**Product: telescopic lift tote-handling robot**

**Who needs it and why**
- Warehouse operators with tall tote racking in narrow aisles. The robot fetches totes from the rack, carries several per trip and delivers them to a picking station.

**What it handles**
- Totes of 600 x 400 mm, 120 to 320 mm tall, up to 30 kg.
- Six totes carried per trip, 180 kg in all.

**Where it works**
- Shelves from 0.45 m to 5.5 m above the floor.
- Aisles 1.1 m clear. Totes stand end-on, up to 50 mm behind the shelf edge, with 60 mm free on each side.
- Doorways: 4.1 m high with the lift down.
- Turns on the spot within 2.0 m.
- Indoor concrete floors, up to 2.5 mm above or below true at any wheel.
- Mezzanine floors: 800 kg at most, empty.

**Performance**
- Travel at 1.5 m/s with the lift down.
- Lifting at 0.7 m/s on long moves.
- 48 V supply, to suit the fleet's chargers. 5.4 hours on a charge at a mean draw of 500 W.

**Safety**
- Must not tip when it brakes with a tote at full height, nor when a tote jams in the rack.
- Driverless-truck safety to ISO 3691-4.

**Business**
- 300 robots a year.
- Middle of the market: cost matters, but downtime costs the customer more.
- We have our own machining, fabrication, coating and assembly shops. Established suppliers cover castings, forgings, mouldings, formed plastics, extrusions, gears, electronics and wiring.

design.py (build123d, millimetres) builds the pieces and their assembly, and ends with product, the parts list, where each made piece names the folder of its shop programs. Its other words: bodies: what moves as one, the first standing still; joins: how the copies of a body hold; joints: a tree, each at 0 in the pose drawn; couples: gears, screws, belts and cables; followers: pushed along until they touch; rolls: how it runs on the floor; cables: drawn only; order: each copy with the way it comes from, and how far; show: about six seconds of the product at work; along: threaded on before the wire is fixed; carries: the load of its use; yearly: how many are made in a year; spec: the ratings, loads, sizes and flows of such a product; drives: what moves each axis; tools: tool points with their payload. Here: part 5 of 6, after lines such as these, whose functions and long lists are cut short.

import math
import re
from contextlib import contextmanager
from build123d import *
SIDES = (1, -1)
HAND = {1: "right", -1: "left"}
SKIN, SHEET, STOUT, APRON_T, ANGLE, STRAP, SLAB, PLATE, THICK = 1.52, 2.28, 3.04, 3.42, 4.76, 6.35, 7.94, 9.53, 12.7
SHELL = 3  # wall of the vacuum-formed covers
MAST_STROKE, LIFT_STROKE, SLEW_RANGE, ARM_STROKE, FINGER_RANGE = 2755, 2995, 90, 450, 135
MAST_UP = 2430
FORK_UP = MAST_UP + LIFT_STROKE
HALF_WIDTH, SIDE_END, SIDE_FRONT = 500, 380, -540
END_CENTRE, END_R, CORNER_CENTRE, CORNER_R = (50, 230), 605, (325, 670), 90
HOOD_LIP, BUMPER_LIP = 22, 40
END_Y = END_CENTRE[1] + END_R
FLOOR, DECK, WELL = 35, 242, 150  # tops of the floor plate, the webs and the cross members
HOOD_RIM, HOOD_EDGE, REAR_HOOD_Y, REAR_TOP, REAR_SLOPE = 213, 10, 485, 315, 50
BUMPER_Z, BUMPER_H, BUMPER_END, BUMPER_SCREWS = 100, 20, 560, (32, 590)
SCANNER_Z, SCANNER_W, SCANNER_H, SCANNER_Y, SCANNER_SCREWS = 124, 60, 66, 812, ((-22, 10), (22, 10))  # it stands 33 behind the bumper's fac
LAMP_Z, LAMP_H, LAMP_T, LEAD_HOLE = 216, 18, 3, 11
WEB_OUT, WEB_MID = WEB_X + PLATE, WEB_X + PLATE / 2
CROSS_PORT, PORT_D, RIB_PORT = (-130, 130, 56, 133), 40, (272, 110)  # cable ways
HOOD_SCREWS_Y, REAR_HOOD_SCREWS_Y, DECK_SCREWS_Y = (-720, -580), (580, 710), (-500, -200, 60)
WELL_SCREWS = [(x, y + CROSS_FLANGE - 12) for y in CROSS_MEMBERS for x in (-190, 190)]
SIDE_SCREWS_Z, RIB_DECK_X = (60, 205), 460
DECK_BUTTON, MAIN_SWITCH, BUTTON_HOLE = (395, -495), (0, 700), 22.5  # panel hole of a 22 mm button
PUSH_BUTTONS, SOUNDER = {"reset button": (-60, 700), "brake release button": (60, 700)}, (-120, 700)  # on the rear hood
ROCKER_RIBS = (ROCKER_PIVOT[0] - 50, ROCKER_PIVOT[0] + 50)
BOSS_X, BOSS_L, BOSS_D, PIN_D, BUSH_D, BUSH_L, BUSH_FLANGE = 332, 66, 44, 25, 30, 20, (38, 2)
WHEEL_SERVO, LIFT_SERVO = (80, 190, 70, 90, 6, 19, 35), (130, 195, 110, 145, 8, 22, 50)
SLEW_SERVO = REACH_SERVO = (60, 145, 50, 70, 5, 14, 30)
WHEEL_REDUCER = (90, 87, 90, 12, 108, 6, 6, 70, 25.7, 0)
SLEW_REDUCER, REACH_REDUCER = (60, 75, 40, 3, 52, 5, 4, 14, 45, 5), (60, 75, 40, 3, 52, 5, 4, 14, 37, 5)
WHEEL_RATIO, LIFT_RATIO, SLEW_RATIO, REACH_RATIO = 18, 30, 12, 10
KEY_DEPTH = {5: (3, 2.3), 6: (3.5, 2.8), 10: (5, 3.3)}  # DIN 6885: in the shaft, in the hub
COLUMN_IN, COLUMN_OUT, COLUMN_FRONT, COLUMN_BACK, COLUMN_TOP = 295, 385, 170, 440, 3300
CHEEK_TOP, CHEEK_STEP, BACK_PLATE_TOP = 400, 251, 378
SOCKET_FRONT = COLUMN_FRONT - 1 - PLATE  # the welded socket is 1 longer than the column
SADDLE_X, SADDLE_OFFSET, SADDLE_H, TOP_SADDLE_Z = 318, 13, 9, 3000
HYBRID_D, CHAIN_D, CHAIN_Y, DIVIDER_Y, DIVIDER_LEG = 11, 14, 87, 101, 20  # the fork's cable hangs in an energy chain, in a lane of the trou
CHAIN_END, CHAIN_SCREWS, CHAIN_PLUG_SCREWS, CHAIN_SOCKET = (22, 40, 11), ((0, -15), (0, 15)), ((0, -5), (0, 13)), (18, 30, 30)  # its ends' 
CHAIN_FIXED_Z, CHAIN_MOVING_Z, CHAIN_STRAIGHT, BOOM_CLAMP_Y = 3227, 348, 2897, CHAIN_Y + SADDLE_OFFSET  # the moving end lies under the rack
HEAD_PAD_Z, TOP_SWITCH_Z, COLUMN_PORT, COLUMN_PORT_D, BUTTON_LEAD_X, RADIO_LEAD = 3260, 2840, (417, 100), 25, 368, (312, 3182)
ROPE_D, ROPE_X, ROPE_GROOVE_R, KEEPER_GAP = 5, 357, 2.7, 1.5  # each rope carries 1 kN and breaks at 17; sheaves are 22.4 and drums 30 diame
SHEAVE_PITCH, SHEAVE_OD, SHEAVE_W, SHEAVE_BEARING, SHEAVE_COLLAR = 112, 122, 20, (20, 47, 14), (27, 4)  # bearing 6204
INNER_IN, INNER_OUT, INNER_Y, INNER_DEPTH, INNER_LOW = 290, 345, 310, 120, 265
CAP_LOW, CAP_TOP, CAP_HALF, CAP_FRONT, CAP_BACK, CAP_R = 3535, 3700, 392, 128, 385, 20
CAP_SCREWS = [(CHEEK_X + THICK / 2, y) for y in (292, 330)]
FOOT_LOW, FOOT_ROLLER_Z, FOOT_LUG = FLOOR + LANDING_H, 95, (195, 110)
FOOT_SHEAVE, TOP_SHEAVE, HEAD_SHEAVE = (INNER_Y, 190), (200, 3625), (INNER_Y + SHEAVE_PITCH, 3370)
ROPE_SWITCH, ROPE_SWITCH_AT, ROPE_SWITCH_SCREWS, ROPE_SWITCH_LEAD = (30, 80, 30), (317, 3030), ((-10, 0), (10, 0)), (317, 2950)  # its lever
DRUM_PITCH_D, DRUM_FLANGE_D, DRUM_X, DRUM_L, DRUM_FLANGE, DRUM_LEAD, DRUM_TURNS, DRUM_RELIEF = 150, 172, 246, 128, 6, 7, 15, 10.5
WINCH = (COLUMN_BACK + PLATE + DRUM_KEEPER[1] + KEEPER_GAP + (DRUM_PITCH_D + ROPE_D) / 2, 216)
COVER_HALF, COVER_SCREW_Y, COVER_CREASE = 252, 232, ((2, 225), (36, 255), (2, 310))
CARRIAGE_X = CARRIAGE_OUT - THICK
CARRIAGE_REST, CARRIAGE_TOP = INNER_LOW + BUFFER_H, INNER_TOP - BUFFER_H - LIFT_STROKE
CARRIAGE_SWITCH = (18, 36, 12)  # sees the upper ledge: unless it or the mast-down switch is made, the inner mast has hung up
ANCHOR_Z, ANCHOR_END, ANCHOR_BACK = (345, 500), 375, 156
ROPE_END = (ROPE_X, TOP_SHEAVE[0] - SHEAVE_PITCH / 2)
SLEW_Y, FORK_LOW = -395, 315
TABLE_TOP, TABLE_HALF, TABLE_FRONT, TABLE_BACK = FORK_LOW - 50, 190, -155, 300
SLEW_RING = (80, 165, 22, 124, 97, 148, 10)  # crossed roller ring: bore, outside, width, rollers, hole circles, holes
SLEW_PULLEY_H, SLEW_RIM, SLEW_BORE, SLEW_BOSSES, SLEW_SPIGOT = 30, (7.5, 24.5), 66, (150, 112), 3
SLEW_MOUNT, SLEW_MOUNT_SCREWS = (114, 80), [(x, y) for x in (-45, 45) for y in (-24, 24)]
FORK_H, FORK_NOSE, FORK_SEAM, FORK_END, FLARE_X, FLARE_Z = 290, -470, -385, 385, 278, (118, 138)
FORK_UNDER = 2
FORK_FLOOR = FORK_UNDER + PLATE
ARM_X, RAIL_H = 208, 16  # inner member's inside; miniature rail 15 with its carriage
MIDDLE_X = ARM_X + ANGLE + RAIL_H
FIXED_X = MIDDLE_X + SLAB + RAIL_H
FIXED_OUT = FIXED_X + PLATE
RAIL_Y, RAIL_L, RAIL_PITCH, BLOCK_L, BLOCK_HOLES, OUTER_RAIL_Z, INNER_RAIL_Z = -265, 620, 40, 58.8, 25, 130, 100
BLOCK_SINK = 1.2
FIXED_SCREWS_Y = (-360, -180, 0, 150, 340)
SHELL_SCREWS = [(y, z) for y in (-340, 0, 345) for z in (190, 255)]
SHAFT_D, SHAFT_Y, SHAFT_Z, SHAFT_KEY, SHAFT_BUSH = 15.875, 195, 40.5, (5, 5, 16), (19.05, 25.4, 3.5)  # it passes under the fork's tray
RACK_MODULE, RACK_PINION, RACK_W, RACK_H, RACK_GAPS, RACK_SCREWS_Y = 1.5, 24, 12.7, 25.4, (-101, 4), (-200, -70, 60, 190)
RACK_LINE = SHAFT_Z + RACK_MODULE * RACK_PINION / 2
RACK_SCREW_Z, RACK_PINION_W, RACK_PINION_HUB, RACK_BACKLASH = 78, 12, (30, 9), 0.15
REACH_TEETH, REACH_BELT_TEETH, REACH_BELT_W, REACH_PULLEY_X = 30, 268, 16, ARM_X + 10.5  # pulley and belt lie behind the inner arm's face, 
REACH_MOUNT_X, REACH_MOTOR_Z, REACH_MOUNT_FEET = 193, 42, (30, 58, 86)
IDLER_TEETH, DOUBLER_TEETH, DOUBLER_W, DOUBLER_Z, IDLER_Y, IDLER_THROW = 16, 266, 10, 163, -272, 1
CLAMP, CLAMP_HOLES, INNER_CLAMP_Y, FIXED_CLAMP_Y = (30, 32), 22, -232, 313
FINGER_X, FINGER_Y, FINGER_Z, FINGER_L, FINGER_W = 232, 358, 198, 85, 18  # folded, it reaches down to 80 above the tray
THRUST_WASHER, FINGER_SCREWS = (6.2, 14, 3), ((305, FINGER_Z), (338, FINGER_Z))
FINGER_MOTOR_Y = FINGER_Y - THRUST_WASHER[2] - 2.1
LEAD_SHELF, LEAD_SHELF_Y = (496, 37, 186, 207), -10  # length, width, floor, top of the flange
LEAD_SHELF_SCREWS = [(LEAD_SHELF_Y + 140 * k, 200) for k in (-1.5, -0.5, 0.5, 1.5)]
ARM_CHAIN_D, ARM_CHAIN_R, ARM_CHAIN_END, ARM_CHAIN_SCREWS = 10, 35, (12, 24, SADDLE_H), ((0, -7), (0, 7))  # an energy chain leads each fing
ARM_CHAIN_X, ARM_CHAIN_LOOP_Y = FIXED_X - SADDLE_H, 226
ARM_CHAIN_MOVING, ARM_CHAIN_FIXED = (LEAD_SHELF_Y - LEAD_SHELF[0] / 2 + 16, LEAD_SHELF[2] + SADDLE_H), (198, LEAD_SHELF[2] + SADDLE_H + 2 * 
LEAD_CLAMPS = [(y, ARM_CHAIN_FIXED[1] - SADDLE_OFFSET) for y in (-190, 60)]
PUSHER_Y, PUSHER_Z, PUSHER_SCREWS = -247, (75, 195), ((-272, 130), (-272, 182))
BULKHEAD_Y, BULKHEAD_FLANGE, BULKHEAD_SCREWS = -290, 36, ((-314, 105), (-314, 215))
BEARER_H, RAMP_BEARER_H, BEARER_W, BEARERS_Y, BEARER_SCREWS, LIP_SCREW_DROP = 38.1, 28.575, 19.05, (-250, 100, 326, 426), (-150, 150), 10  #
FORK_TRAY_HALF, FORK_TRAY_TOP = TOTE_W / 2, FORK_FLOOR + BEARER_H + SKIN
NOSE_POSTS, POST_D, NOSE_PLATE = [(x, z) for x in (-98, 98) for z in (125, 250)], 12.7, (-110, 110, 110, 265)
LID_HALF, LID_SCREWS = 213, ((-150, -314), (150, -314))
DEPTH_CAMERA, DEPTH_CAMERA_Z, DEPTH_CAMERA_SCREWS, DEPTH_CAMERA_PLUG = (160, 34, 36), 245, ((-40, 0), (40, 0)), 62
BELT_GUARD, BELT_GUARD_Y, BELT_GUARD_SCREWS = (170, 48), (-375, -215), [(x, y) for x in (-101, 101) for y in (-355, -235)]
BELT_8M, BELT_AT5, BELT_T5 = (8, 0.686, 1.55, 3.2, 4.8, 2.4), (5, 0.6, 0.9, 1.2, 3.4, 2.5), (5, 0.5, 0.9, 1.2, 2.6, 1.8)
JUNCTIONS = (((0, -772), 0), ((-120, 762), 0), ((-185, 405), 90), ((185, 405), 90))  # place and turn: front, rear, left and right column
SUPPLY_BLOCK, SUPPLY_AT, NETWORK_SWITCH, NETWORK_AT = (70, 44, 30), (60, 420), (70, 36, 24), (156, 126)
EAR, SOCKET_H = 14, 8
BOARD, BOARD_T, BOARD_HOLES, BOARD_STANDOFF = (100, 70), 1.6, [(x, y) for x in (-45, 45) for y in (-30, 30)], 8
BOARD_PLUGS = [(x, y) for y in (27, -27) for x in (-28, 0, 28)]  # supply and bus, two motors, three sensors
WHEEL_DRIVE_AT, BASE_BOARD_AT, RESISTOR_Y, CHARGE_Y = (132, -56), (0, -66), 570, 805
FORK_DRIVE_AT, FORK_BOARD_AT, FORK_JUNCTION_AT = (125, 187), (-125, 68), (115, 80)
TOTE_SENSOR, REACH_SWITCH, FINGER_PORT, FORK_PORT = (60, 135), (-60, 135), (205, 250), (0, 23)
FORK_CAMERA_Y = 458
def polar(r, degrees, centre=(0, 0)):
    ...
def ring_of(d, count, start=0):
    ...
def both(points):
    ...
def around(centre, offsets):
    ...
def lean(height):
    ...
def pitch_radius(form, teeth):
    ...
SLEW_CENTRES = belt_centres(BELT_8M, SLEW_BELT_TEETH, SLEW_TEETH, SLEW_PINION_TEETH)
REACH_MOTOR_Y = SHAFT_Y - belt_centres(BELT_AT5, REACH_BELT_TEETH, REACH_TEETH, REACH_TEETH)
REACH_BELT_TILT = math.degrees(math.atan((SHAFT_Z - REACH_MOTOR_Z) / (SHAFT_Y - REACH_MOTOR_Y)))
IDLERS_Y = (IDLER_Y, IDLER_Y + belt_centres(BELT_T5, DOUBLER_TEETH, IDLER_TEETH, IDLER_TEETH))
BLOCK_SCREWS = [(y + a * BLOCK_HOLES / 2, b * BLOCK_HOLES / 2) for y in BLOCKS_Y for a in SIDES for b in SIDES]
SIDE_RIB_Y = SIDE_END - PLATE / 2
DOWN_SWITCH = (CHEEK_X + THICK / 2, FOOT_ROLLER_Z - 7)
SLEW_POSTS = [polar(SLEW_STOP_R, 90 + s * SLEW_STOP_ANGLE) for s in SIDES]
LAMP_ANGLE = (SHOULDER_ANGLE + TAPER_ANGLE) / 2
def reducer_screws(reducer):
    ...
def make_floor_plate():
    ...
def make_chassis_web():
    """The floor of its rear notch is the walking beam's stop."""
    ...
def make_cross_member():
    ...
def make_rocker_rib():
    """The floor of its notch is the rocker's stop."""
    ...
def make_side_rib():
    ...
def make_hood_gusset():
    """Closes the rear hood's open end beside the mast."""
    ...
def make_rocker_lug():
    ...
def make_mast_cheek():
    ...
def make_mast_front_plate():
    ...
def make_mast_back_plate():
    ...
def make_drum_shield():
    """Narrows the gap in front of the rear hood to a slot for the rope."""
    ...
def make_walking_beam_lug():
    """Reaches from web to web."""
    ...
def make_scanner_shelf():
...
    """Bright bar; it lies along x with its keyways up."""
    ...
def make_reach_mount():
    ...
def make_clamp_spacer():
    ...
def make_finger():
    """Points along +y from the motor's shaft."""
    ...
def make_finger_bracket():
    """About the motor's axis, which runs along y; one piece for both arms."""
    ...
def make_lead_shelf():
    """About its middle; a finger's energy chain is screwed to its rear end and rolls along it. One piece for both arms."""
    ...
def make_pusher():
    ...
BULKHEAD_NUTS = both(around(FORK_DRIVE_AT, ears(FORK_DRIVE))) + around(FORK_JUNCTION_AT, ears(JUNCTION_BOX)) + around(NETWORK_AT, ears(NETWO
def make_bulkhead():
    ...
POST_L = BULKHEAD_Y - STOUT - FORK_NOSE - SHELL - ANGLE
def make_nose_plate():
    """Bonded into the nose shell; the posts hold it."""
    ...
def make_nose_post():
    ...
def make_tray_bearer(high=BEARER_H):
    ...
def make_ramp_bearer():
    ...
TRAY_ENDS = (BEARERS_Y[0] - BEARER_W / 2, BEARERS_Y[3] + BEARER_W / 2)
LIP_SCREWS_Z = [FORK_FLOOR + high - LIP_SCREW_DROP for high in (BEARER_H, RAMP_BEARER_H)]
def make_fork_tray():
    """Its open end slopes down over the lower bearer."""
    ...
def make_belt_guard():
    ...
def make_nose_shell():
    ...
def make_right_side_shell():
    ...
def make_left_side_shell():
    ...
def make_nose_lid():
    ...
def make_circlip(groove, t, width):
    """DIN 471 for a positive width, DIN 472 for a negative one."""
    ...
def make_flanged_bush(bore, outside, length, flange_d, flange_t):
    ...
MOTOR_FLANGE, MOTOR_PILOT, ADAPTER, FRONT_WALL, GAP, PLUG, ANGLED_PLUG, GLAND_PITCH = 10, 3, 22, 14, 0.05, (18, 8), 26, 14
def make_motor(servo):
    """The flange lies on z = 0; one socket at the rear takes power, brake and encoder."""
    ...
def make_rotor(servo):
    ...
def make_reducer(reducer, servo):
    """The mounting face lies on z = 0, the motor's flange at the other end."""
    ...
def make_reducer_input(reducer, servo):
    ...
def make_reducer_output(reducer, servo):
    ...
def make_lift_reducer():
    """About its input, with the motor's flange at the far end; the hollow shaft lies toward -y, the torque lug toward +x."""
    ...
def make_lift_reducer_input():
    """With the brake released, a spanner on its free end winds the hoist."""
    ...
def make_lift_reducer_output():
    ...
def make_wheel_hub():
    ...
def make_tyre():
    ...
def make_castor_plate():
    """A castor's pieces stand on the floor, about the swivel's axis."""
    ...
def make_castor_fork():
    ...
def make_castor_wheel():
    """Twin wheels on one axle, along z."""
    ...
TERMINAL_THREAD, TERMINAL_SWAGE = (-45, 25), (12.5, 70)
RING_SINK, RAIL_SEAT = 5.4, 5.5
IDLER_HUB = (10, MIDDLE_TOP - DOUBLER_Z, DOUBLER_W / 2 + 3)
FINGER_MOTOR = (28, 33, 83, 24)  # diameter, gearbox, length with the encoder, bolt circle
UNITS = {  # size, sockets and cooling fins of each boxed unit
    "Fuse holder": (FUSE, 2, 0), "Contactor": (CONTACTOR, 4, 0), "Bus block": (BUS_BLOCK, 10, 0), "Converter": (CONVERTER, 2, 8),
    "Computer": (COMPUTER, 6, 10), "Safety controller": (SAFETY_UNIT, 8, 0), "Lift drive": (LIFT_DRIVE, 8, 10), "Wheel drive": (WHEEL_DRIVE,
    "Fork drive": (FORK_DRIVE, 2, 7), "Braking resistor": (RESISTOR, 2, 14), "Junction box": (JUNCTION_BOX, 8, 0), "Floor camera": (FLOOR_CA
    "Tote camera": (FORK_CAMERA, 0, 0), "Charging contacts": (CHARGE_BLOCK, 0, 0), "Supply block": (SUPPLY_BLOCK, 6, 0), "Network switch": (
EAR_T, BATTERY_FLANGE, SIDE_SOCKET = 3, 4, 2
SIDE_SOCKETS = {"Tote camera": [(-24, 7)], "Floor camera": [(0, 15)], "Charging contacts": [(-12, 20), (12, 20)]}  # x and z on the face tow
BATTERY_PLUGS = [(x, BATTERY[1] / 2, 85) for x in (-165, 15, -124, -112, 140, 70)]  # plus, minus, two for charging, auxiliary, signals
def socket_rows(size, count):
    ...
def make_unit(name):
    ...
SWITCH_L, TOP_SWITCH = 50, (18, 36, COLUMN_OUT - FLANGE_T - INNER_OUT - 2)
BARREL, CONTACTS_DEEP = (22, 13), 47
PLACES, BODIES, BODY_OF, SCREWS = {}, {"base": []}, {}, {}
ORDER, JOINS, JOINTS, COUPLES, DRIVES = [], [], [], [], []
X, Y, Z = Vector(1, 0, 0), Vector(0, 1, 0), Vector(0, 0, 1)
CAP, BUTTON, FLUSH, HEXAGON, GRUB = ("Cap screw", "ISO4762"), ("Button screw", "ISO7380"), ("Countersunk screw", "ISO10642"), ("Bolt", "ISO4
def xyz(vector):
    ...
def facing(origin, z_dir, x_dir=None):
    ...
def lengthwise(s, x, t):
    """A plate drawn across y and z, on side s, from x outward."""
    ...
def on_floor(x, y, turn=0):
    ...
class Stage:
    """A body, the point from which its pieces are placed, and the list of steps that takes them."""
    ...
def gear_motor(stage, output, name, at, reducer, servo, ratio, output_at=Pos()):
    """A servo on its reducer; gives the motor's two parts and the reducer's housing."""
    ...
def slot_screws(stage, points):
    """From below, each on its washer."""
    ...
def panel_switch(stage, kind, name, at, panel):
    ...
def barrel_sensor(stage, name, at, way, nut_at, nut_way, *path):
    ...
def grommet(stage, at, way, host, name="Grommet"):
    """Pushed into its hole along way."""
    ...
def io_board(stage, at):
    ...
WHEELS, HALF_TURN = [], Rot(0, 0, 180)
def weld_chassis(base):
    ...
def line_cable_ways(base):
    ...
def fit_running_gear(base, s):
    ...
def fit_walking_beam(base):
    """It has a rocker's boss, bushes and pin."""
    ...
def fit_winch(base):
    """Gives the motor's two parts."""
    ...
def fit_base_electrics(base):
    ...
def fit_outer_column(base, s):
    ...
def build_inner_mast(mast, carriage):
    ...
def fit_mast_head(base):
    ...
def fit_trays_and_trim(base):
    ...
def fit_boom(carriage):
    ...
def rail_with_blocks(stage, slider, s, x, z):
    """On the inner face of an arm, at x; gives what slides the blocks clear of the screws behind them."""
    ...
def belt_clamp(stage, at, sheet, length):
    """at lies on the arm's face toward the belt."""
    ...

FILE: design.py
def build_arm(fork, middle, inner, s):
    """One side's three members; gives the rack."""
    out, side, hand = s * X, HAND[s], HAND[s].title()
    fork.fit(f"{hand} fixed arm", lengthwise(s, FIXED_X, PLATE))
    fork.fit("Shaft bush", facing((s * FIXED_X, SHAFT_Y, SHAFT_Z), out), -out * 12, press=[f"{hand} fixed arm-1"])
    rail_with_blocks(fork, middle, s, FIXED_X, OUTER_RAIL_Z)
    for p in LEAD_CLAMPS:
        at = facing((s * FIXED_X, *p), -out, -Z)
        fork.fit("Lead clamp", at, -out * 20)
        fork.screws_of(at, BUTTON, 5, 25, [(0, 0)], 2 * SADDLE_H)
    middle, inner = fork.on(middle), fork.on(inner)
    with middle.group(f"{side} middle arm", -out * 20) as aside:
        aside.fit(f"{hand} middle arm", lengthwise(s, MIDDLE_X, SLAB))
        rack = aside.fit("Rack", facing((s * (MIDDLE_X + SLAB + RACK_W / 2), SHAFT_Y, RACK_LINE), -Z, Y), out * 20)
        aside.screws(FLUSH, 4, 20, [(s * MIDDLE_X, y, RACK_SCREW_Z) for y in RACK_SCREWS_Y], -out)
        clear = rail_with_blocks(aside, inner, s, MIDDLE_X, INNER_RAIL_Z)
        idlers = []
        for y, which in zip(IDLERS_Y, ("rear", "front")):
            at = Pos(s * (MIDDLE_X + SLAB / 2), y, DOUBLER_Z)
            idlers.append(aside.hinge(f"{side} {which} idler", at).add("Idler", at))
            aside.put([aside.add("Idler hub", at), idlers[-1]], Z * 20)
            aside.screws_of(at, CAP, 5, 30, [(0, -IDLER_THROW)], IDLER_HUB[2])
        belt = aside.add("Doubling belt", at)
        aside.put([belt], in_place="wound")  # endless: it is looped over the idlers
        COUPLES.append({"follows": f"{side} front idler", "drive": f"{side} rear idler", "between": idlers[::-1], "belt": belt})
    middle.screws(FLUSH, 3, 10, [(s * (MIDDLE_X + BLOCK_SINK), *p) for p in around((0, OUTER_RAIL_Z), BLOCK_SCREWS)], -out, aside=clear)
    belt_clamp(fork, facing((s * FIXED_X, FIXED_CLAMP_Y, DOUBLER_Z), -out, Y), PLATE, 22)
    with inner.group(f"{side} inner arm", -out * 50) as aside:
        aside.fit(f"{hand} inner arm", lengthwise(s, ARM_X, ANGLE))
        aside.fit("Finger bracket", facing((s * FINGER_X, 0, FINGER_Z), s * Z, out), out * 20)
        aside.screws(BUTTON, 3, 6, [(s * (ARM_X + ANGLE + SHEET), *p) for p in FINGER_SCREWS], out)
        at = facing((s * FINGER_X, FINGER_MOTOR_Y, FINGER_Z), Y, -X)
        finger = aside.joint(f"{side} finger", "hinge", at.position, -s * Y, range=[0, FINGER_RANGE])
        motor = [aside.add("Finger motor", at), finger.add("Finger motor shaft", at)]
        aside.put(motor, -Y * 20)
        aside.screws_of(at, BUTTON, 3, 6, ring_of(FINGER_MOTOR[3], 2, 90), SHEET)
        aside.fit("Thrust washer", at * Pos(0, 0, 2), Y * 15)
        finger.fit("Finger", at * Pos(0, 0, FINGER_Y - FINGER_MOTOR_Y), Y * 15)
        finger.screws(GRUB, 3, 6, [(s * FINGER_X, FINGER_Y + SLAB / 2, FINGER_Z - 8.5)], -Z)
        DRIVES.append({"joint": finger.body, "by": motor, "rated": 0.6, "peak": 1.5, "speed": 300})
    inner.screws(FLUSH, 3, 8, [(s * ARM_X, *p) for p in around((0, INNER_RAIL_Z), BLOCK_SCREWS)], -out)
    belt_clamp(inner, facing((s * (ARM_X + ANGLE), INNER_CLAMP_Y, DOUBLER_Z), out, Y), ANGLE, 16)
    with inner.group(f"{side} lead shelf", out * 2.5, Z * 42, -out * 60) as aside:
        aside.fit("Lead shelf", Pos(0, LEAD_SHELF_Y) * Rot(0, 0, 90 - s * 90))
        at = Pos(s * ARM_CHAIN_X, ARM_CHAIN_MOVING[0], LEAD_SHELF[2])
        aside.fit("Arm chain end", at, Z * 20)
        aside.screws_of(at, BUTTON, 3, 6, ARM_CHAIN_SCREWS, -SKIN, -1)
    inner.screws(BUTTON, 3, 6, [(s * (ARM_X + ANGLE + SKIN), *p) for p in LEAD_SHELF_SCREWS], out)
    at = facing((s * FIXED_X, *ARM_CHAIN_FIXED), -out, Z)
    fork.fit("Arm chain end", at, Z * 20)
    fork.screws_of(at, FLUSH, 3, 14, ARM_CHAIN_SCREWS, -PLATE, -1)
    return rack


def timing_pulley(stage, name, at, bore, length, *path):
    pulley = stage.fit(name, at, *path)
    stage.screws_of(at * Rot(90, 0, 0), GRUB, 4, length, [(0, 0)], bore / 2 + length)
    return pulley


def build_fork(fork):
    under = lambda points: [(*p, FORK_UNDER) for p in points]
    fork.fit("Fork floor", Pos(0, 0, FORK_UNDER))
    fork.put([fork.add("Stop post", Pos(*p)) for p in under(SLEW_POSTS)], -Z * 10)
    fork.screws_of(Pos(), CAP, 10, 25, SLEW_POSTS, FORK_FLOOR)
    ring = Pos(0, 0, FORK_UNDER - SLEW_RING[2])
    fork.put([fork.add("Slew bearing outer ring", ring), fork.on(Stage("lift", fork.origin)).add("Slew bearing inner ring", ring)], -Z * 20)
    fork.screws_of(ring, CAP, 5, 25, ring_of(SLEW_RING[5], SLEW_RING[6]), RING_SINK, -1)

    face = facing((0, -SLEW_CENTRES, FORK_UNDER), -Z, -X)
    pinion_shaft = fork.hinge("slew pinion", face)
    with fork.group("slew drive", -Z * 240) as aside:
        motor, _ = gear_motor(aside, aside.on(pinion_shaft), "Slew", face, SLEW_REDUCER, SLEW_SERVO, SLEW_RATIO)
        aside.fit("Slew mount", Pos(0, -SLEW_CENTRES, FORK_UNDER - PLATE), -Z * 50)
        aside.screws_of(face, CAP, 5, 20, reducer_screws(SLEW_REDUCER), PLATE)
    slot_screws(fork, [(x, y - SLEW_CENTRES, FORK_UNDER - PLATE) for x, y in SLEW_MOUNT_SCREWS])
    pinion = timing_pulley(pinion_shaft, "Slew pinion", face * Pos(0, 0, FORK_UNDER - SLEW_BELT_Z), SLEW_REDUCER[7], 12, -Z * 20)
    fork.put([fork.add("Slew belt", Pos(0, 0, SLEW_BELT_Z))], in_place="wound")  # endless: it is looped on, and comes down over the fixed pulley with the fork
    COUPLES.append({"follows": "slew pinion", "drive": "slew", "between": [pinion, "Slew pulley-1"], "belt": "Slew belt-1"})
    DRIVES.append({"joint": "slew", "by": motor, "rated": 54, "peak": 65, "speed": 90, "brake": True})  # the drive limits the peak to what the belt bears

    face = facing((REACH_MOUNT_X, REACH_MOTOR_Y, REACH_MOTOR_Z), X, Z)
    pulley_shaft = fork.hinge("reach pulley", face)
    with fork.group("reach drive", Z * 80) as aside:
        motor, _ = gear_motor(aside, aside.on(pulley_shaft), "Reach", face, REACH_REDUCER, REACH_SERVO, REACH_RATIO)
        aside.fit("Reach mount", lengthwise(1, REACH_MOUNT_X, PLATE) * Pos(REACH_MOTOR_Y, 0), X * 40)
        aside.screws_of(face, CAP, 5, 20, reducer_screws(REACH_REDUCER), PLATE)
        driver = timing_pulley(aside.on(pulley_shaft), "Reach motor pulley", face * Pos(0, 0, REACH_PULLEY_X - REACH_MOUNT_X), REACH_REDUCER[7], 12, X * 25)
    slot_screws(fork, under(REACH_MOUNT_SCREWS))
    DRIVES.append({"joint": "reach", "by": motor, "rated": 600, "peak": 650, "speed": 400, "brake": True})  # on the middle members; the drive limits the tips to 325 N, and stops the arms at that force or when the gyro sees the chassis roll

    shaft = fork.joint("cross shaft", "hinge", (0, SHAFT_Y, SHAFT_Z), X)
    axis = lambda x, way: facing((x, SHAFT_Y, SHAFT_Z), way, Z)
    key = lambda x: Pos(x, SHAFT_Y, SHAFT_Z + SHAFT_D / 2 - KEY_DEPTH[SHAFT_KEY[0]][0])
    pinions = {}
    with shaft.group("cross shaft", Z * 60) as aside:
        aside.fit("Cross shaft", Pos(0, SHAFT_Y, SHAFT_Z))
        aside.put([aside.add("Shaft key", key(x)) for x in SHAFT_KEYS_X], Z * 6)
        driven = timing_pulley(aside, "Reach shaft pulley", axis(REACH_PULLEY_X, X), SHAFT_D, 12, X * 60)
        for s in SIDES:
            pinions[s] = aside.fit("Rack pinion", axis(s * PINION_X, -s * X), s * X * 40)
            aside.screws(GRUB, 4, 6, [(s * (PINION_X - RACK_PINION_W - RACK_PINION_HUB[1] / 2), SHAFT_Y, SHAFT_Z - SHAFT_D / 2 - 6)], -Z)
    belt = fork.add("Reach belt", facing((REACH_PULLEY_X, SHAFT_Y, SHAFT_Z), X, -Z) * Rot(0, 0, REACH_BELT_TILT))
    fork.put([belt], in_place="wound")  # endless: it is looped over the pulleys before the right arm goes on
    COUPLES.append({"follows": "reach pulley", "drive": "cross shaft", "between": [driver, driven], "belt": belt})

    # The arms also reach at slew 0, level with a storage tray; the controller bars them elsewhere
    slide = lambda stage, name, x, z: stage.joint(name, "slide", (x, 0, z), Y, range=[0, ARM_STROKE], after={"slew": SLEW_RANGE})
    middles = {s: slide(fork, name, s * FIXED_X, OUTER_RAIL_Z) for s, name in zip(SIDES, ("reach", "left middle arm"))}
    inner = slide(middles[1], "inner arms", MIDDLE_X, INNER_RAIL_Z)
    racks = {}
    for s in SIDES:
        with fork.group(f"{HAND[s]} arm", s * X * 60) as aside:
            racks[s] = build_arm(aside, middles[s], inner, s)
        fork.screws(CAP, 5, 20, under([(s * (FIXED_X + PLATE / 2), y) for y in FIXED_SCREWS_Y]), -Z)
    per_degree = math.pi * RACK_MODULE * RACK_PINION / 360
    COUPLES.append({"follows": "cross shaft", "drive": "reach", "ratio": -1 / per_degree, "between": [pinions[1], racks[1]]})
    COUPLES.append({"follows": "left middle arm", "drive": "cross shaft", "ratio": -per_degree, "between": [racks[-1], pinions[-1]]})
    COUPLES.append({"follows": "inner arms", "drive": "reach", "ratio": 1, "cable": True})  # by the doubling belts, each clamped to its fixed and its inner arm

    fork.put([fork.add(name, Pos(0, y, FORK_FLOOR)) for name, y in zip(("Tray bearer", "Tray bearer", "Tray bearer", "Ramp bearer"), BEARERS_Y)], Z * 300)
    fork.screws(CAP, 5, 20, under(BEARER_HOLES), -Z)
    fork.fit("Fork tray", Pos(), Z * 300)
    for y, z, way in zip(TRAY_ENDS, LIP_SCREWS_Z, (-Y, Y)):
        fork.screws(BUTTON, 4, 10, [Vector(p) + way * SKIN for p in both([(FORK_TRAY_HALF - 80, y, z)])], way)
    fork.unit("Tote camera", Pos(0, FORK_CAMERA_Y, FORK_FLOOR), 12)
    fork.on(inner).fit("Pusher", Pos(), Z * 220)
    for s in SIDES:
        fork.on(inner).screws(BUTTON, 4, 8, [(s * (ARM_X - SHEET), *p) for p in PUSHER_SCREWS], -s * X)

    front = lambda p: facing((p[0], BULKHEAD_Y - STOUT, p[1]), -Y, X)
    with fork.group("bulkhead", Z * 300) as aside:
        wall = aside.fit("Bulkhead")
        for x, z in BULKHEAD_NUTS:
            aside.fit("Clinch nut M4", facing((x, BULKHEAD_Y, z), Y), Y * 5, press=[wall])
        for p in LID_SCREWS:
            aside.fit("Clinch nut M5", facing((*p, FORK_H - SKIN - STOUT), -Z), -Z * 5, press=[wall])
        for p in both([FINGER_PORT]):
            grommet(aside, front(p).position, Y, wall)
        for p in both([FORK_DRIVE_AT]):
            aside.unit("Fork drive", front(p), 8)
        aside.unit("Junction box", front(FORK_JUNCTION_AT), 8)
        aside.unit("Network switch", front(NETWORK_AT), 8)
        io_board(aside, front(FORK_BOARD_AT))
        at = facing((0, BULKHEAD_Y, DEPTH_CAMERA_Z), Y, X)
        aside.fit("Depth camera", at, Y * 20)
        aside.screws_of(at, BUTTON, 4, 10, DEPTH_CAMERA_SCREWS, -STOUT, -1)
    for s in SIDES:
        fork.screws(CAP, 5, 12, [(s * (FIXED_X - STOUT), *p) for p in BULKHEAD_SCREWS], -s * X)
    for name, (x, z) in (("Tote sensor", TOTE_SENSOR), ("Proximity switch", REACH_SWITCH)):
        barrel_sensor(fork, name, (x, PUSHER_Y - SHEET - 2, z), Y, (x, BULKHEAD_Y - STOUT, z), -Y, -Y * 45)


def fit_fork(carriage, fork):
    table = Pos(0, SLEW_Y, TABLE_TOP)
    carriage.fit("Slew pulley", table, Z * 20)
    with fork.group("fork", Z * 60) as aside:
        build_fork(aside)
    carriage.screws_of(table, CAP, 5, 55, ring_of(SLEW_RING[4], SLEW_RING[6]), -PLATE, -1)
    fork.fit("Belt guard", Pos(), -Z * 50)
    fork.screws(BUTTON, 4, 10, [(*p, FORK_UNDER - SKIN) for p in BELT_GUARD_SCREWS], -Z)
    fork.fit("Nose lid", Pos(0, 0, FORK_H - SKIN), Z * 20)
    fork.screws(BUTTON, 5, 8, [(*p, FORK_H) for p in LID_SCREWS], Z)
    for s in SIDES:
        fork.fit(f"{HAND[s].title()} side shell", Pos(), s * X * 70)
        fork.screws(BUTTON, 5, 12, [(s * (FIXED_OUT + SHELL), *p) for p in SHELL_SCREWS], s * X)
    with fork.group("nose", -Y * 190) as aside:
        at = facing((0, FORK_NOSE + SHELL + ANGLE, 0), -Y, X)
        plate = aside.fit("Nose plate", at)
        aside.put([aside.add("Nose post", at * Pos(*p, -POST_L)) for p in NOSE_POSTS], Y * 20)
        aside.screws_of(at, FLUSH, 5, 16, NOSE_POSTS, ANGLE)
        aside.fit("Nose shell", Pos(), -Y * 200, glue=[plate])
    for z in sorted({z for _, z in NOSE_POSTS}):
        fork.screws(BUTTON, 5, 12, [(x, BULKHEAD_Y, z) for x, v in NOSE_POSTS if v == z], Y, Z * 200)


def fit_covers(base, mast):
    mast.fit("Top cap", Pos(), Z * 170)
    mast.screws(BUTTON, 5, 10, [(*p, CAP_TOP) for p in both(CAP_SCREWS)], Z)
    base.fit("Well pan", Pos(), Z * 120)
    base.screws(BUTTON, 5, 8, [(*p, WELL + SKIN) for p in WELL_SCREWS], Z, -Y * 100, Z * 140)
    with base.group("front hood", Z * 40) as aside:
        hood = aside.fit("Front hood", HALF_TURN)
        for s in SIDES:
            (x, y), (dx, dy) = CORNER_CENTRE, polar(1, LAMP_ANGLE)
            way = Vector(s * dx, -dy, 0)
            aside.fit("Corner lamp", facing((s * x, -y, 0), Z, way), way * 20, glue=[hood])
    base.screws(BUTTON, 5, 12, both([(WEB_MID, y, DECK + SHELL) for y in HOOD_SCREWS_Y]), Z)
    with base.group("rear hood", Z * 110) as aside:
        aside.fit("Rear hood")
        panel_switch(aside, "Key switch", "key switch", Pos(*MAIN_SWITCH, REAR_TOP), SHELL)
        for name, at in PUSH_BUTTONS.items():
            panel_switch(aside, "Push button", name, Pos(*at, REAR_TOP), SHELL)
        aside.fit("Sounder", Pos(*SOUNDER, REAR_TOP), Z * 50)
        aside.fit("Sounder nut", Pos(*SOUNDER, REAR_TOP - SHELL - 6), -Z * 50)
    base.screws(BUTTON, 5, 12, both([(WEB_MID, y, REAR_TOP) for y in REAR_HOOD_SCREWS_Y]), Z)
    with base.group("winch cover", Z * 240) as aside:  # it also comes off with the fork parked
        cover = aside.fit("Winch cover")
        for s in SIDES:
            aside.fit("Winch guard", lengthwise(s, COVER_HALF - 2 * SKIN, SKIN), s * X * 20, weld=[cover])
    base.screws(BUTTON, 5, 12, both([(WEB_MID, COVER_SCREW_Y, WELL + 2 * SKIN)]), Z, Z * 140)
    base.screws(BUTTON, 5, 12, both([(WEB_MID + 5, COLUMN_BACK + PLATE / 2, BACK_PLATE_TOP + SKIN)]), Z)
    for s in SIDES:
        with base.group(f"{HAND[s]} side cover", s * X * 280) as aside:
            aside.fit(f"{HAND[s].title()} side cover")
            if s > 0:
                panel_switch(aside, "Stop button", "deck stop button", Pos(*DECK_BUTTON, DECK + SKIN), SKIN)
        ribs = (ROCKER_RIBS[1], SIDE_RIB_Y)
        base.screws(BUTTON, 5, 10, [(s * WEB_MID, y, DECK + SKIN) for y in DECK_SCREWS_Y] + [(s * RIB_DECK_X, y, DECK + SKIN) for y in ribs], Z, Z * 60)
        base.screws(BUTTON, 5, 10, [(s * HALF_WIDTH, y, z) for y in ribs for z in SIDE_SCREWS_Z], s * X)


SLEW_BELT_Z = TABLE_TOP + sum(SLEW_RIM) / 2 - FORK_LOW
BASE = Stage("base")
CARRIAGE = BASE.joint("lift", "slide", (0, INNER_Y, CARRIAGE_TOP + FORK_UP), Z, Z * FORK_UP, range=[-FORK_UP, MAST_STROKE - MAST_UP])
# The inner mast runs in the outer columns and the carriage in the inner mast; since the winch sets the carriage's height, the mast is counted from it
MAST = BASE.on(Stage("lift")).joint("mast", "slide", (0, INNER_Y, CARRIAGE_TOP + FORK_UP), Z, Z * MAST_UP, range=[0, LIFT_STROKE])
FORK = CARRIAGE.joint("slew", "hinge", (0, SLEW_Y, FORK_LOW), Z, (0, SLEW_Y, FORK_LOW), range=[-SLEW_RANGE, SLEW_RANGE])


def build_robot():
    weld_chassis(BASE)
    line_cable_ways(BASE)
    for s in SIDES:
        fit_running_gear(BASE, s)
    fit_walking_beam(BASE)
    for at, turn in JUNCTIONS:
        BASE.unit("Junction box", on_floor(*at, turn), 12, *[] if turn else [-Y * math.copysign(20, at[1]), Z * 180])
    BASE.unit("Supply block", on_floor(*SUPPLY_AT), 12)
    BASE.unit("Braking resistor", on_floor(0, RESISTOR_Y), 12)
    lift_motor = fit_winch(BASE)
    DRIVES.append({"joint": "lift", "by": lift_motor, "rated": 2300, "peak": 5700, "speed": 780, "brake": True})  # inner mast, carriage, fork and tote weigh 1950 N: 4.9 N m at the brake
    fit_base_electrics(BASE)
    for s in SIDES:
        fit_outer_column(BASE, s)
    at = Vector(DOWN_SWITCH[0], SOCKET_FRONT, DOWN_SWITCH[1])
    barrel_sensor(BASE, "Proximity switch", (at.X, FOOT_LUG[0] - 2, at.Z), Y, at, -Y, -Y * 40)
    with MAST.group("inner mast", Z * (COLUMN_TOP - FOOT_LOW - MAST_UP + 20)) as aside:
        build_inner_mast(aside, CARRIAGE)
    fit_mast_head(BASE)
    fit_trays_and_trim(BASE)
    fit_boom(CARRIAGE)
    fit_fork(CARRIAGE, FORK)
    fit_covers(BASE, MAST)


build_robot()

# ---------------------------------------------------------------- ropes and cables

CABLES, BEND = [], 3.3  # bend radius, in diameters
ON_BASE, ON_MAST = [(stage.body, stage.origin) for stage in (BASE, MAST)]


def over_sheave(on, x, centre, start, end):
    """Points of a rope on a sheave's pitch circle, at angles from +y toward +z."""
    turn = math.copysign(1, end - start)
    return [[on[0], xyz(on[1] + (x, *polar(SHEAVE_PITCH / 2, a, centre))), xyz((0, *polar(turn, a + 90)))] for a in range(start, end + int(turn), 45 * int(turn))]


def reeve(s):
    """From its stop in the drum's cup, round the drum and three sheaves, to the carriage's adjuster."""
    per_turn, wound = 8, DRUM_TURNS - 0.75
    on_drum = lambda k, r: (s * (DRUM_X + ROPE_HOLE_Z - DRUM_LEAD * k / per_turn), *polar(r, -90 - 360 * k / per_turn, WINCH))
    through = [["winch", xyz(on_drum(0, r)), xyz(-Z)] for r in (ROPE_STOP_SEAT - ROPE_STOP[2], DRUM_ROOT - 1)]
    through += [["winch", xyz(on_drum(k, DRUM_PITCH_D / 2)), xyz(Vector(-s * DRUM_LEAD, *polar(math.pi * DRUM_PITCH_D, 180 - 360 * k / per_turn)).normalized())]
                for k in (0.15, *range(1, int(wound * per_turn) + 1))]
    x = s * ROPE_X
    through += over_sheave(ON_BASE, x, HEAD_SHEAVE, 0, 180) + over_sheave(ON_MAST, x, FOOT_SHEAVE, 0, -180) + over_sheave(ON_MAST, x, TOP_SHEAVE, 0, 180)
    through.append([CARRIAGE.body, xyz(CARRIAGE.origin + (x, ROPE_END[1], ANCHOR_Z[1] + TERMINAL_SWAGE[1])), xyz(-Z)])
    CABLES.append({"d": ROPE_D, "finish": "steel", "through": through})


def doubling_cord(s):
    """The steel cord of a doubling belt, from the fixed arm's clamp round the front idler to the inner arm's."""
    r, x = pitch_radius(BELT_T5, IDLER_TEETH), MIDDLE_X + SLAB / 2
    point = lambda body, p, way: [body, xyz(FORK.origin + (s * p[0], p[1], DOUBLER_Z)), xyz((s * way[0], way[1], 0))]
    middle = "reach" if s > 0 else "left middle arm"
    CABLES.append({"d": 0.6, "finish": "steel", "through": [point(FORK.body, (x + r, FIXED_CLAMP_Y), (0, 1)),
                   *[point(middle, polar(r, a, (x, IDLERS_Y[1])), polar(1, a + 90)) for a in (0, 90, 180)], point("inner arms", (x - r, INNER_CLAMP_Y), (0, -1))]})


for hand in SIDES:
    reeve(hand)
    doubling_cord(hand)


def socket(copy, at, way):
    """Body, place and outward direction of a point given in a copy's own coordinates."""
    name, number = copy.rsplit("-", 1)
    plane = Plane(PLACES[name][int(number) - 1])
    return BODY_OF[copy], plane.from_local_coords(at), plane.from_local_coords(way) - plane.origin


def plug(copy, k=0):
    """The k-th socket of an electric part."""
    name = copy.rsplit("-", 1)[0]
    if name in SOCKETS:
        return socket(copy, *SOCKETS[name][k])
    size, count, _ = UNITS[name]
    return socket(copy, (*socket_rows(size, count)[k], size[2] + SOCKET_H), Z)


LAMP_BACK = (CORNER_R + HOOD_LIP - lean(LAMP_Z + LAMP_H / 2 - HOOD_RIM), 0, LAMP_Z + LAMP_H / 2)
SOCKETS = {
    **{f"{name} motor": [((0, servo[0] / 4, -servo[1] - PLUG[1]), -Z)] for name, servo in (("Wheel", WHEEL_SERVO), ("Slew", SLEW_SERVO), ("Reach", REACH_SERVO))},
    "Lift motor": [((GLAND_PITCH * (k - 1.5), LIFT_SERVO[0] / 4 + ANGLED_PLUG / 2, -LIFT_SERVO[1] - ANGLED_PLUG / 2), Y) for k in range(4)],
    "Battery": [((x, y + SOCKET_H, z), Y) for x, y, z in BATTERY_PLUGS], "IO board": [((*p, BOARD_T), Z) for p in BOARD_PLUGS],
    "Laser scanner": [((0, -SCANNER_W / 2 - SOCKET_H, 15), -Y)], "Bumper edge": [((0, END_Y, BUMPER_Z + BUMPER_H / 2), -Y)], "Corner lamp": [(LAMP_BACK, -X)],
    "Stop button contacts": [((0, 0, -CONTACTS_DEEP), -Z)] + [((0, s * 14.75, BUTTON_LEAD_X - COLUMN_OUT), s * Y) for s in SIDES], "Key switch contacts": [((0, 0, -CONTACTS_DEEP), -Z)],
    "Proximity switch": [((0, 0, -SWITCH_L), -Z)], "Tote sensor": [((0, 0, -SWITCH_L), -Z)], "Mast top switch": [((0, TOP_SWITCH[1] / 2, TOP_SWITCH[2] / 2), Y)],
    "Radio": [((x, 0, -SOCKET_H), -Z) for x in (-7, 0, 7)], "Aerial": [((0, 0, -16), -Z)], "Depth camera": [((DEPTH_CAMERA_PLUG, 0, -SOCKET_H), -Z)],
    "Finger motor": [((0, 0, -FINGER_MOTOR[2]), -Z)], "Push button contacts": [((0, 0, -CONTACTS_DEEP), -Z)], "Sounder": [((0, 0, -CONTACTS_DEEP), -Z)],
    "Rope switch": [((0, -ROPE_SWITCH[1] / 2 - SOCKET_H, ROPE_SWITCH[2] / 2), -Y)], "Carriage switch": [((0, CARRIAGE_SWITCH[1] / 2, CARRIAGE_SWITCH[2] / 2), Y)],
    "Chain plug": [((0, -CHAIN_END[1] / 2, z), -Y) for z in (CHAIN_END[2], CHAIN_SOCKET[2])], "Chain end": [((0, -CHAIN_END[1] / 2, CHAIN_END[2]), -Y)],
    "Arm chain end": [((0, s * ARM_CHAIN_END[1] / 2, ARM_CHAIN_END[2]), s * Y) for s in SIDES],
    **{name: [((x, -UNITS[name][0][1] / 2 - SIDE_SOCKET, z), -Y) for x, z in places] for name, places in SIDE_SOCKETS.items()}}
ORIGINS = {"lift": CARRIAGE.origin, **{body: FORK.origin for body in ("slew", "reach", "left middle arm", "inner arms")}}

def wire(d, start, route, end, finish="black rubber"):
    """A cable between two sockets. Each word of the route is a straight run to the coordinates that it names, a bare letter being the far socket's;
    "@body" lays the following corners on that body, and counts from its origin; R gives them a chain's radius, and a bare R the cable's own again."""
    body, radius, corners = start[0], BEND * d, [(*start[:2], 0)]
    for word in re.findall(r"@[a-z ]*[a-z]|\S+", route):
        if word.startswith("@"):
            body = word[1:]
            continue
        if word.startswith("R"):
            radius = float(word[1:] or BEND * d)
            continue
        at, origin = list(corners[-1][1]), tuple(ORIGINS.get(body, Vector()))
        for letter, value in re.findall(r"([XYZ])(-?[\d.]*)", word):
            k = "XYZ".index(letter)
            at[k] = origin[k] + float(value) if value else tuple(end[1])[k]
        corners.append((body, Vector(at), radius))
    corners.append((*end[:2], 0))
    points = [start]
    for (_, before, _), (body, at, radius), (_, after, _) in zip(corners, corners[1:], corners[2:]):
        a, b = (at - before).normalized(), (after - at).normalized()
        turn, inward = math.radians(a.get_angle(b)), b - a * a.dot(b)
        steps, first = math.ceil(turn / 0.55 - 1e-6), at - a * (radius * math.tan(turn / 2))
        inward = inward.normalized() if steps else inward
        for angle in [turn * k / max(steps, 1) for k in range(steps + 1)]:
            points.append((body, first + (a * math.sin(angle) + inward * (1 - math.cos(angle))) * radius, a * math.cos(angle) + inward * math.sin(angle)))
    points.append((*end[:2], -end[2]))
    spaced = [p for p, following in zip(points, points[1:]) if (following[1] - p[1]).length > 0.3 * d or p is start] + points[-1:]
    CABLES.append({"d": d, "finish": finish, "through": [[body, xyz(at), xyz(way)] for body, at, way in spaced]})


# 48 V from the battery
wire(9, plug("Battery-1"), "Y", plug("Fuse holder-1"), "red plastic")
wire(9, plug("Battery-1", 1), "Y", plug("Bus block-1", 2))
wire(9, plug("Fuse holder-1", 1), "Z142 XY", plug("Contactor-1"), "red plastic")
wire(9, plug("Contactor-1", 1), "Z142 XY", plug("Bus block-1", 1), "red plastic")
wire(5, plug("Battery-1", 4), "Y", plug("Converter-1"))
wire(8, plug("Bus block-1", 7), "Z135 X70 Z80 Y150 X15 Z135 Y X", plug("Lift drive-1"), "red plastic")
wire(8, plug("Bus block-1", 8), "Z130 Y-140 X90 Z75 Y130 Z135 X165 Y X", plug("Lift drive-1", 1))
wire(5.5, plug("Bus block-1", 9), "Z105 Y-50 X-35 Y Z145 X", plug("Wheel drive-1"), "red plastic")
wire(5.5, plug("Bus block-1", 4), "Z115 Y5 Z65 Y110 X Z115 Y", plug("Wheel drive-1", 1))
wire(5.5, plug("Bus block-1", 6), "Z115 X-55 Y X", plug("Wheel drive-2", 2), "red plastic")
wire(5.5, plug("Bus block-1", 5), "Z115 Y-245 X-80 Y75 X Y", plug("Wheel drive-2", 1))
wire(8, plug("Battery-1", 2), "Y-50 Z65 X-65 Y225 X Z140 Y730 Z", plug("Charging contacts-1"), "red plastic")
wire(8, plug("Battery-1", 3), "Y-60 Z45 Y70 Z110 Y410 X Y560 Y620Z140 Y730 Z", plug("Charging contacts-1", 1))
wire(6, plug("Bus block-1"), "Z110 Y-265 Z55 X-75 Z95 X-35 Y X", plug("Junction box-3"))
wire(6, plug("Lift drive-1", 3), "Z145 X85 Y Z95 X", plug("Braking resistor-1"))
# Motors, with their brakes and encoders
wire(8, plug("Lift drive-1", 4), "Z XZ", plug("Lift motor-1"), "orange plastic")
wire(8, plug("Lift drive-1", 5), "Z XZ", plug("Lift motor-1", 1), "orange plastic")
wire(8, plug("Lift drive-1", 6), "Z165 XZ", plug("Lift motor-1", 2), "orange plastic")
wire(6, plug("Lift drive-1", 7), "Z130 XZ", plug("Lift motor-1", 3), "green plastic")
wire(12, plug("Wheel drive-1", 5), "Z134 X45 Y135Z102 YZ", plug("Wheel motor-1"), "orange plastic")
wire(12, plug("Wheel drive-2", 3), "Z134 X-45 Y135Z102 YZ", plug("Wheel motor-2"), "orange plastic")
wire(8, plug("Fork drive-2"), "Y-380 X Z260 Y", plug("Slew motor-1"), "orange plastic")
wire(8, plug("Fork drive-1"), "Y X-70 Z", plug("Reach motor-1"), "orange plastic")
# 24 V and data in the base
wire(6, plug("Converter-1", 1), "Z135 X75 Z95 Y-100 X35 Y X", plug("Supply block-1", 2))
wire(4, plug("Supply block-1"), "Z120 X-100 Y X", plug("Computer-1", 1))
wire(5, plug("Supply block-1", 1), "Z95 Y440 X Z130 Y", plug("Safety controller-1", 5))
wire(5, plug("Supply block-1", 3), "Z90 Y480 X Y", plug("Junction box-3", 3))
wire(4, plug("Supply block-1", 4), "Z90 X-105 Y390 X Z120 Y", plug("Wheel drive-2", 4))
wire(4, plug("Junction box-1", 5), "Z105 X-247 Y-440 X-266Y-390 Y-103 X-55 Y165 X Y", plug("IO board-1", 1))
wire(6, plug("Radio-1", 1), "Y468 Z3330 X312 Z3182 Y412 Z103 X175 Z160 Y365 Z120 X Y", plug("Computer-1", 5))
wire(4, plug("Mast top switch-1"), "Z2770 X362Y187Z2720 X305 Z100 Y220 X235 Y190 X70 Z130 Y X", plug("IO board-1", 4))
wire(5, plug("Computer-1", 2), "Z125 X", plug("Safety controller-1"))
wire(5, plug("Computer-1", 3), "Z120 X-210 Y X", plug("Junction box-3", 1))
wire(4, plug("Computer-1"), "Z125 Y215 X55 Z90 Y Z", plug("Floor camera-1"))
wire(4, plug("Junction box-3", 5), "Z110 Y365 Z140 Y X", plug("IO board-1"))
wire(2.8, plug("Aerial-1"), "Z X", plug("Radio-1", 2))
wire(2.8, plug("Aerial-2"), "Z X", plug("Radio-1"))
wire(3, plug("Corner lamp-1"), "X365Y-702 X245 Y-755 Z105 X225 Z80 Y X", plug("Junction box-1", 3))
wire(3, plug("Corner lamp-2"), "X-365Y-702 X-245 Y-760 Z110 X Y", plug("Junction box-1"))
# Stop circuit
wire(5, plug("Junction box-1", 7), "Z90 X260 Z180 Y X", plug("Stop button contacts-3"))
wire(6, plug("Junction box-1", 6), "Z100 X247 Y-440 X266Y-390 Y-105 X65 Y225 Z140 Y285 X Y", plug("Safety controller-1", 3))
wire(5, plug("Stop button contacts-1", 1), "Y417 Z1310 X330 Z94 X160 Y450 X Y", plug("Junction box-4", 2))
wire(5, plug("Stop button contacts-2", 2), "Y417 Z1310 X-330 Z94 X Y450 Z130 Y", plug("Junction box-3", 6))
wire(4, plug("Rope switch-1"), "Z2950 Y421 Z103 X Z130 Y460 Z85 Y", plug("Junction box-4", 3))
wire(4, plug("Rope switch-2"), "Z2950 Y421 Z103 X-165 Z130 Y460 X Z85 Y", plug("Junction box-3", 7))
wire(4, plug("Proximity switch-1"), "Y110 X Z115 Y", plug("Junction box-4"))
wire(6, plug("Safety controller-1", 7), "Z130 Y X", plug("Junction box-4", 4))
wire(6, plug("Safety controller-1", 4), "Z130 X Y", plug("Junction box-3", 2))
wire(4, plug("Safety controller-1", 1), "Z120 Y270 X Y", plug("Wheel drive-2", 5))
wire(4, plug("Wheel drive-2"), "Z125 Y120 X Y", plug("Wheel drive-1", 2))
wire(4, plug("Wheel drive-1", 4), "Z125 Y270 X175 Y X", plug("Lift drive-1", 2))
wire(4, plug("Safety controller-1", 2), "Z135 Y90 Z85 X Z125 Y", plug("Contactor-1", 3))
wire(6, plug("Safety controller-1", 6), "Z130 Y480 X35Y580Z140 Y690 Y725Z130 Y X", plug("Junction box-2", 3))
wire(4, plug("Junction box-1", 1), "Z110 X30 Y-750 X Z", plug("Laser scanner-1"))
wire(4, plug("Junction box-1", 2), "Z Y-825 X-30 Y-795 X", plug("Bumper edge-1"))
wire(4, plug("Junction box-2", 7), "Z Y740 X", plug("Laser scanner-2"))
wire(4, plug("Junction box-2", 6), "Z Y800 X", plug("Bumper edge-2"))
wire(4, plug("Battery-1", 5), "Y-240 Z75 X-40 Y480 Y510Z95 Y610 Z140 Y725 Z105 X Y", plug("Junction box-2"))
wire(4, plug("Junction box-2", 2), "Z130 Y X", plug("Key switch contacts-1"))
wire(4, plug("Junction box-2", 1), "Z145 X Y", plug("Push button contacts-1"))
wire(4, plug("Junction box-2", 5), "Z150 X Y", plug("Push button contacts-2"))
wire(4, plug("Junction box-2", 4), "Z140 X-175 Y X", plug("Sounder-1"))
# Up the mast, through its energy chain
CHAIN_X = (SKIN - COLUMN_OUT + CHAIN_END[2], SHEET - CARRIAGE_X + CHAIN_END[2])
CHAIN_R = (CHAIN_X[1] - CHAIN_X[0]) / 2
CHAIN_LOOP = f"@mast R{CHAIN_R} Z{(CHAIN_FIXED_Z + CHAIN_MOVING_Z + FORK_UP - CHAIN_END[1] - CHAIN_STRAIGHT) / 2 - CHAIN_R} X"
wire(HYBRID_D, plug("Junction box-3", 4), f"Z110 Y205 X-305 Y187Z260 Z3308 X-386 Y X{CHAIN_X[0]}Z3264 Z{CHAIN_FIXED_Z} {CHAIN_LOOP}", plug("Chain plug-1"), "#c9cbce plastic")
wire(CHAIN_D, plug("Chain end-1"), CHAIN_LOOP, plug("Chain plug-1"), "#c9cbce plastic")
# On the carriage and in the fork
wire(HYBRID_D, plug("Chain plug-1", 1), "Z274 X14 Y-40Z205 Y-395 @slew Z23 X24Y-150 Y-301 X165 Y-362Z X", plug("Junction box-5"))
wire(4, plug("Carriage switch-1"), "Z274 Y100 X25 Y-40Z205 Y-395 @slew Z23 X48Y-150 Y-264 Y-286Z34 Y-340 X Z", plug("Junction box-5", 2))
wire(5, plug("Junction box-5", 7), "Y-350 X175 Z X", plug("Fork drive-1", 1))
wire(5, plug("Junction box-5", 4), "Y-355 X35 Z Y-390 X", plug("Fork drive-2", 1))
wire(5, plug("Junction box-5", 1), "Y-350 Z130 X140 Y-385 Z X", plug("IO board-2"))
wire(4, plug("Junction box-5", 6), "Y-345 Z X", plug("Network switch-1", 1))
wire(4, plug("Network switch-1", 2), "Y-340 X95 Z X", plug("Depth camera-1"))
wire(4, plug("Tote camera-1"), "Y-300 Z55 X Y-345 Z", plug("Network switch-1"))
wire(4, plug("Proximity switch-2"), "Z200 X-12Y-395 @slew Z23 X0Y-150 Y-285 Z60 X-55 Z30 Y-320 Z70 X Z", plug("IO board-2", 5))
wire(4, plug("IO board-2", 3), "Y-330 X Z", plug("Proximity switch-3"))
wire(4, plug("IO board-2", 4), "Y-330 Z X-35 Y-375 X", plug("Tote sensor-1"))


def finger_lead(s, socket_number, to_port, chain_ends, motor):
    """Through the arm's energy chain, and forward again beside it."""
    (fixed, high), (moving, low) = ARM_CHAIN_FIXED, ARM_CHAIN_MOVING
    loop = f"@{'reach' if s > 0 else 'left middle arm'} R{ARM_CHAIN_R} Y{ARM_CHAIN_LOOP_Y + ARM_CHAIN_R} Z{low}"
    wire(ARM_CHAIN_D, plug(chain_ends[1], int(s < 0)), loop, plug(chain_ends[0]), "black plastic")
    wire(4, plug("IO board-2", socket_number), f"{to_port} X{s * FINGER_PORT[0]} Z{FINGER_PORT[1]} Y-270 X{s * ARM_CHAIN_X}Y-220Z{high} Y{fixed} {loop} "
         f"@inner arms R Y{moving} Y-268 X{s * (ARM_CHAIN_X - 8 * BEND)} Y215 XY245Z", plug(motor))


finger_lead(1, 2, "Y-375", ("Arm chain end-1", "Arm chain end-2"), "Finger motor-1")
finger_lead(-1, 1, "Y-320 Z150", ("Arm chain end-3", "Arm chain end-4"), "Finger motor-2")


def copies(name, piece):
    return [place * piece for place in PLACES[name]]


if __name__ == "__main__":
    assembly = Compound(children=[
        *copies("Floor plate", make_floor_plate()),  # Floor plate
        *copies("Chassis web", make_chassis_web()),  # Chassis web
        *copies("Cross member", make_cross_member()),  # Cross member
        *copies("Motor plate", make_motor_plate()),  # Motor plate
        *copies("Front apron", make_front_apron()),  # Front apron
        *copies("Rear apron", make_rear_apron()),  # Rear apron
        *copies("Scanner shelf", make_scanner_shelf()),  # Scanner shelf
        *copies("Rocker rib", make_rocker_rib()),  # Rocker rib
        *copies("Rocker lug", make_rocker_lug()),  # Rocker lug
        *copies("Mast cheek", make_mast_cheek()),  # Mast cheek
        *copies("Mast front plate", make_mast_front_plate()),  # Mast front plate
        *copies("Mast back plate", make_mast_back_plate()),  # Mast back plate
        *copies("Drum shield", make_drum_shield()),  # Drum shield
        *copies("Side rib", make_side_rib()),  # Side rib
        *copies("Hood gusset", make_hood_gusset()),  # Hood gusset
        *copies("Walking beam lug", make_walking_beam_lug()),  # Walking beam lug
        *copies("Walking beam", make_walking_beam()),  # Walking beam
        *copies("Rear castor pad", make_rear_castor_pad()),  # Rear castor pad
        *copies("Rocker plate", make_rocker_plate()),  # Rocker plate
        *copies("Rocker boss", make_rocker_boss()),  # Rocker boss
        *copies("Front castor pad", make_front_castor_pad()),  # Front castor pad
        *copies("Rocker pin", make_rocker_pin()),  # Rocker pin
        *copies("End washer", make_end_washer()),  # End washer
        *copies("Winch shaft", make_winch_shaft()),  # Winch shaft
        *copies("Right drum", make_right_drum()),  # Right drum
        *copies("Left drum", make_left_drum()),  # Left drum
        *copies("Drum keeper", make_drum_keeper()),  # Drum keeper
        *copies("Winch guard", make_winch_guard()),  # Winch guard
        *copies("Power plate", make_power_plate()),  # Power plate
        *copies("Control plate", make_control_plate()),  # Control plate
        *copies("IO board", make_io_board()),  # IO board
        *copies("Right column", make_right_column()),  # Right column
        *copies("Nut plate", make_nut_plate()),  # Nut plate
        *copies("Left column", make_left_column()),  # Left column
        *copies("Carriage beam", make_carriage_beam()),  # Carriage beam
        *copies("Carriage plate", make_carriage_plate()),  # Carriage plate
        *copies("Rope anchor", make_rope_anchor()),  # Rope anchor
        *copies("Slide pad", make_slide_pad()),  # Slide pad
        *copies("Inner column", make_inner_column()),  # Inner column
        *copies("Column end plate", make_column_end_plate()),  # Column end plate
        *copies("Foot plate", make_foot_plate()),  # Foot plate
        *copies("Guide shoe", make_guide_shoe()),  # Guide shoe
        *copies("Sheave", make_sheave()),  # Sheave
        *copies("Sheave pin", make_sheave_pin()),  # Sheave pin
        *copies("Top beam", make_top_beam()),  # Top beam
        *copies("Top cheek", make_top_cheek()),  # Top cheek
        *copies("Stop block", make_stop_block()),  # Stop block
        *copies("Guide block", make_guide_block()),  # Guide block
        *copies("Backing plate", make_backing_plate()),  # Backing plate
        *copies("Head beam", make_head_beam()),  # Head beam
        *copies("Head cheek", make_head_cheek()),  # Head cheek
        *copies("Head lug", make_head_lug()),  # Head lug
        *copies("Side lug", make_side_lug()),  # Side lug
        *copies("Cross bar", make_cross_bar()),  # Cross bar
        *copies("Tray", make_tray()),  # Tray
        *copies("Tray sill", make_tray_sill()),  # Tray sill
        *copies("Tray guide", make_tray_guide()),  # Tray guide
        *copies("Tray rib", make_tray_rib()),  # Tray rib
        *copies("Right sheave guard", make_right_sheave_guard()),  # Right sheave guard
        *copies("Mast trim", make_mast_trim()),  # Mast trim
        *copies("Right button bracket", make_right_button_bracket()),  # Right button bracket
        *copies("Left sheave guard", make_left_sheave_guard()),  # Left sheave guard
        *copies("Left button bracket", make_left_button_bracket()),  # Left button bracket
        *copies("Cable trough", make_cable_trough()),  # Cable trough
        *copies("Trough divider", make_trough_divider()),  # Trough divider
        *copies("Slew table", make_slew_table()),  # Slew table
        *copies("Boom", make_boom()),  # Boom
        *copies("Boom flange", make_boom_flange()),  # Boom flange
        *copies("Tote bridge", make_tote_bridge()),  # Tote bridge
        *copies("Chain bracket", make_chain_bracket()),  # Chain bracket
        *copies("Slew pulley", make_slew_pulley()),  # Slew pulley
        *copies("Fork floor", make_fork_floor()),  # Fork floor
        *copies("Stop post", make_stop_post()),  # Stop post
        *copies("Slew mount", make_slew_mount()),  # Slew mount
        *copies("Reach mount", make_reach_mount()),  # Reach mount
        *copies("Cross shaft", make_cross_shaft()),  # Cross shaft
        *copies("Rack pinion", make_rack_pinion()),  # Rack pinion
        *copies("Right fixed arm", make_right_fixed_arm()),  # Right fixed arm
        *copies("Right middle arm", make_right_middle_arm()),  # Right middle arm
        *copies("Rack", make_rack()),  # Rack
        *copies("Clamp spacer", make_clamp_spacer()),  # Clamp spacer
        *copies("Right inner arm", make_right_inner_arm()),  # Right inner arm
        *copies("Finger bracket", make_finger_bracket()),  # Finger bracket
        *copies("Finger", make_finger()),  # Finger
        *copies("Lead shelf", make_lead_shelf()),  # Lead shelf
        *copies("Left fixed arm", make_left_fixed_arm()),  # Left fixed arm
        *copies("Left middle arm", make_left_middle_arm()),  # Left middle arm
        *copies("Left inner arm", make_left_inner_arm()),  # Left inner arm
        *copies("Tray bearer", make_tray_bearer()),  # Tray bearer
        *copies("Ramp bearer", make_ramp_bearer()),  # Ramp bearer
        *copies("Fork tray", make_fork_tray()),  # Fork tray
        *copies("Pusher", make_pusher()),  # Pusher
        *copies("Bulkhead", make_bulkhead()),  # Bulkhead
        *copies("Belt guard", make_belt_guard()),  # Belt guard
        *copies("Nose lid", make_nose_lid()),  # Nose lid
        *copies("Right side shell", make_right_side_shell()),  # Right side shell
        *copies("Left side shell", make_left_side_shell()),  # Left side shell
        *copies("Nose plate", make_nose_plate()),  # Nose plate
        *copies("Nose post", make_nose_post()),  # Nose post
        *copies("Nose shell", make_nose_shell()),  # Nose shell
        *copies("Top cap", make_top_cap()),  # Top cap
        *copies("Well pan", make_well_pan()),  # Well pan
        *copies("Front hood", make_front_hood()),  # Front hood
        *copies("Rear hood", make_rear_hood()),  # Rear hood
        *copies("Winch cover", make_winch_cover()),  # Winch cover
        *copies("Right side cover", make_right_side_cover()),  # Right side cover
        *copies("Left side cover", make_left_side_cover()),  # Left side cover
        *copies("Plate grommet", make_flanged_bush(PORT_D - 6, PORT_D, PLATE, PORT_D + 6, 1.5)),  # Plate grommet
        *copies("Rocker bush", make_flanged_bush(PIN_D, BUSH_D, BUSH_L, *BUSH_FLANGE)),  # Rocker bush
        *copies("Rocker circlip", make_circlip(PIN_GROOVE[0], 1.2, 3)),  # Rocker circlip
        *copies("Castor wheel", make_castor_wheel()),  # Castor wheel
        *copies("Castor plate", make_castor_plate()),  # Castor plate
        *copies("Castor fork", make_castor_fork()),  # Castor fork
        *copies("Wheel reducer input", make_reducer_input(WHEEL_REDUCER, WHEEL_SERVO)),  # Wheel reducer input
        *copies("Wheel reducer output", make_reducer_output(WHEEL_REDUCER, WHEEL_SERVO)),  # Wheel reducer output
        *copies("Wheel reducer", make_reducer(WHEEL_REDUCER, WHEEL_SERVO)),  # Wheel reducer
        *copies("Wheel motor", make_motor(WHEEL_SERVO)),  # Wheel motor
        *copies("Wheel motor rotor", make_rotor(WHEEL_SERVO)),  # Wheel motor rotor
        *copies("Drive tyre", make_tyre()),  # Drive tyre
        *copies("Drive wheel hub", make_wheel_hub()),  # Drive wheel hub
        *copies("Junction box", make_unit("Junction box")),  # Junction box
        *copies("Supply block", make_unit("Supply block")),  # Supply block
        *copies("Lift reducer input", make_lift_reducer_input()),  # Lift reducer input
        *copies("Lift reducer output", make_lift_reducer_output()),  # Lift reducer output
        *copies("Lift reducer", make_lift_reducer()),  # Lift reducer
        *copies("Lift motor", make_motor(LIFT_SERVO)),  # Lift motor
        *copies("Lift motor rotor", make_rotor(LIFT_SERVO)),  # Lift motor rotor
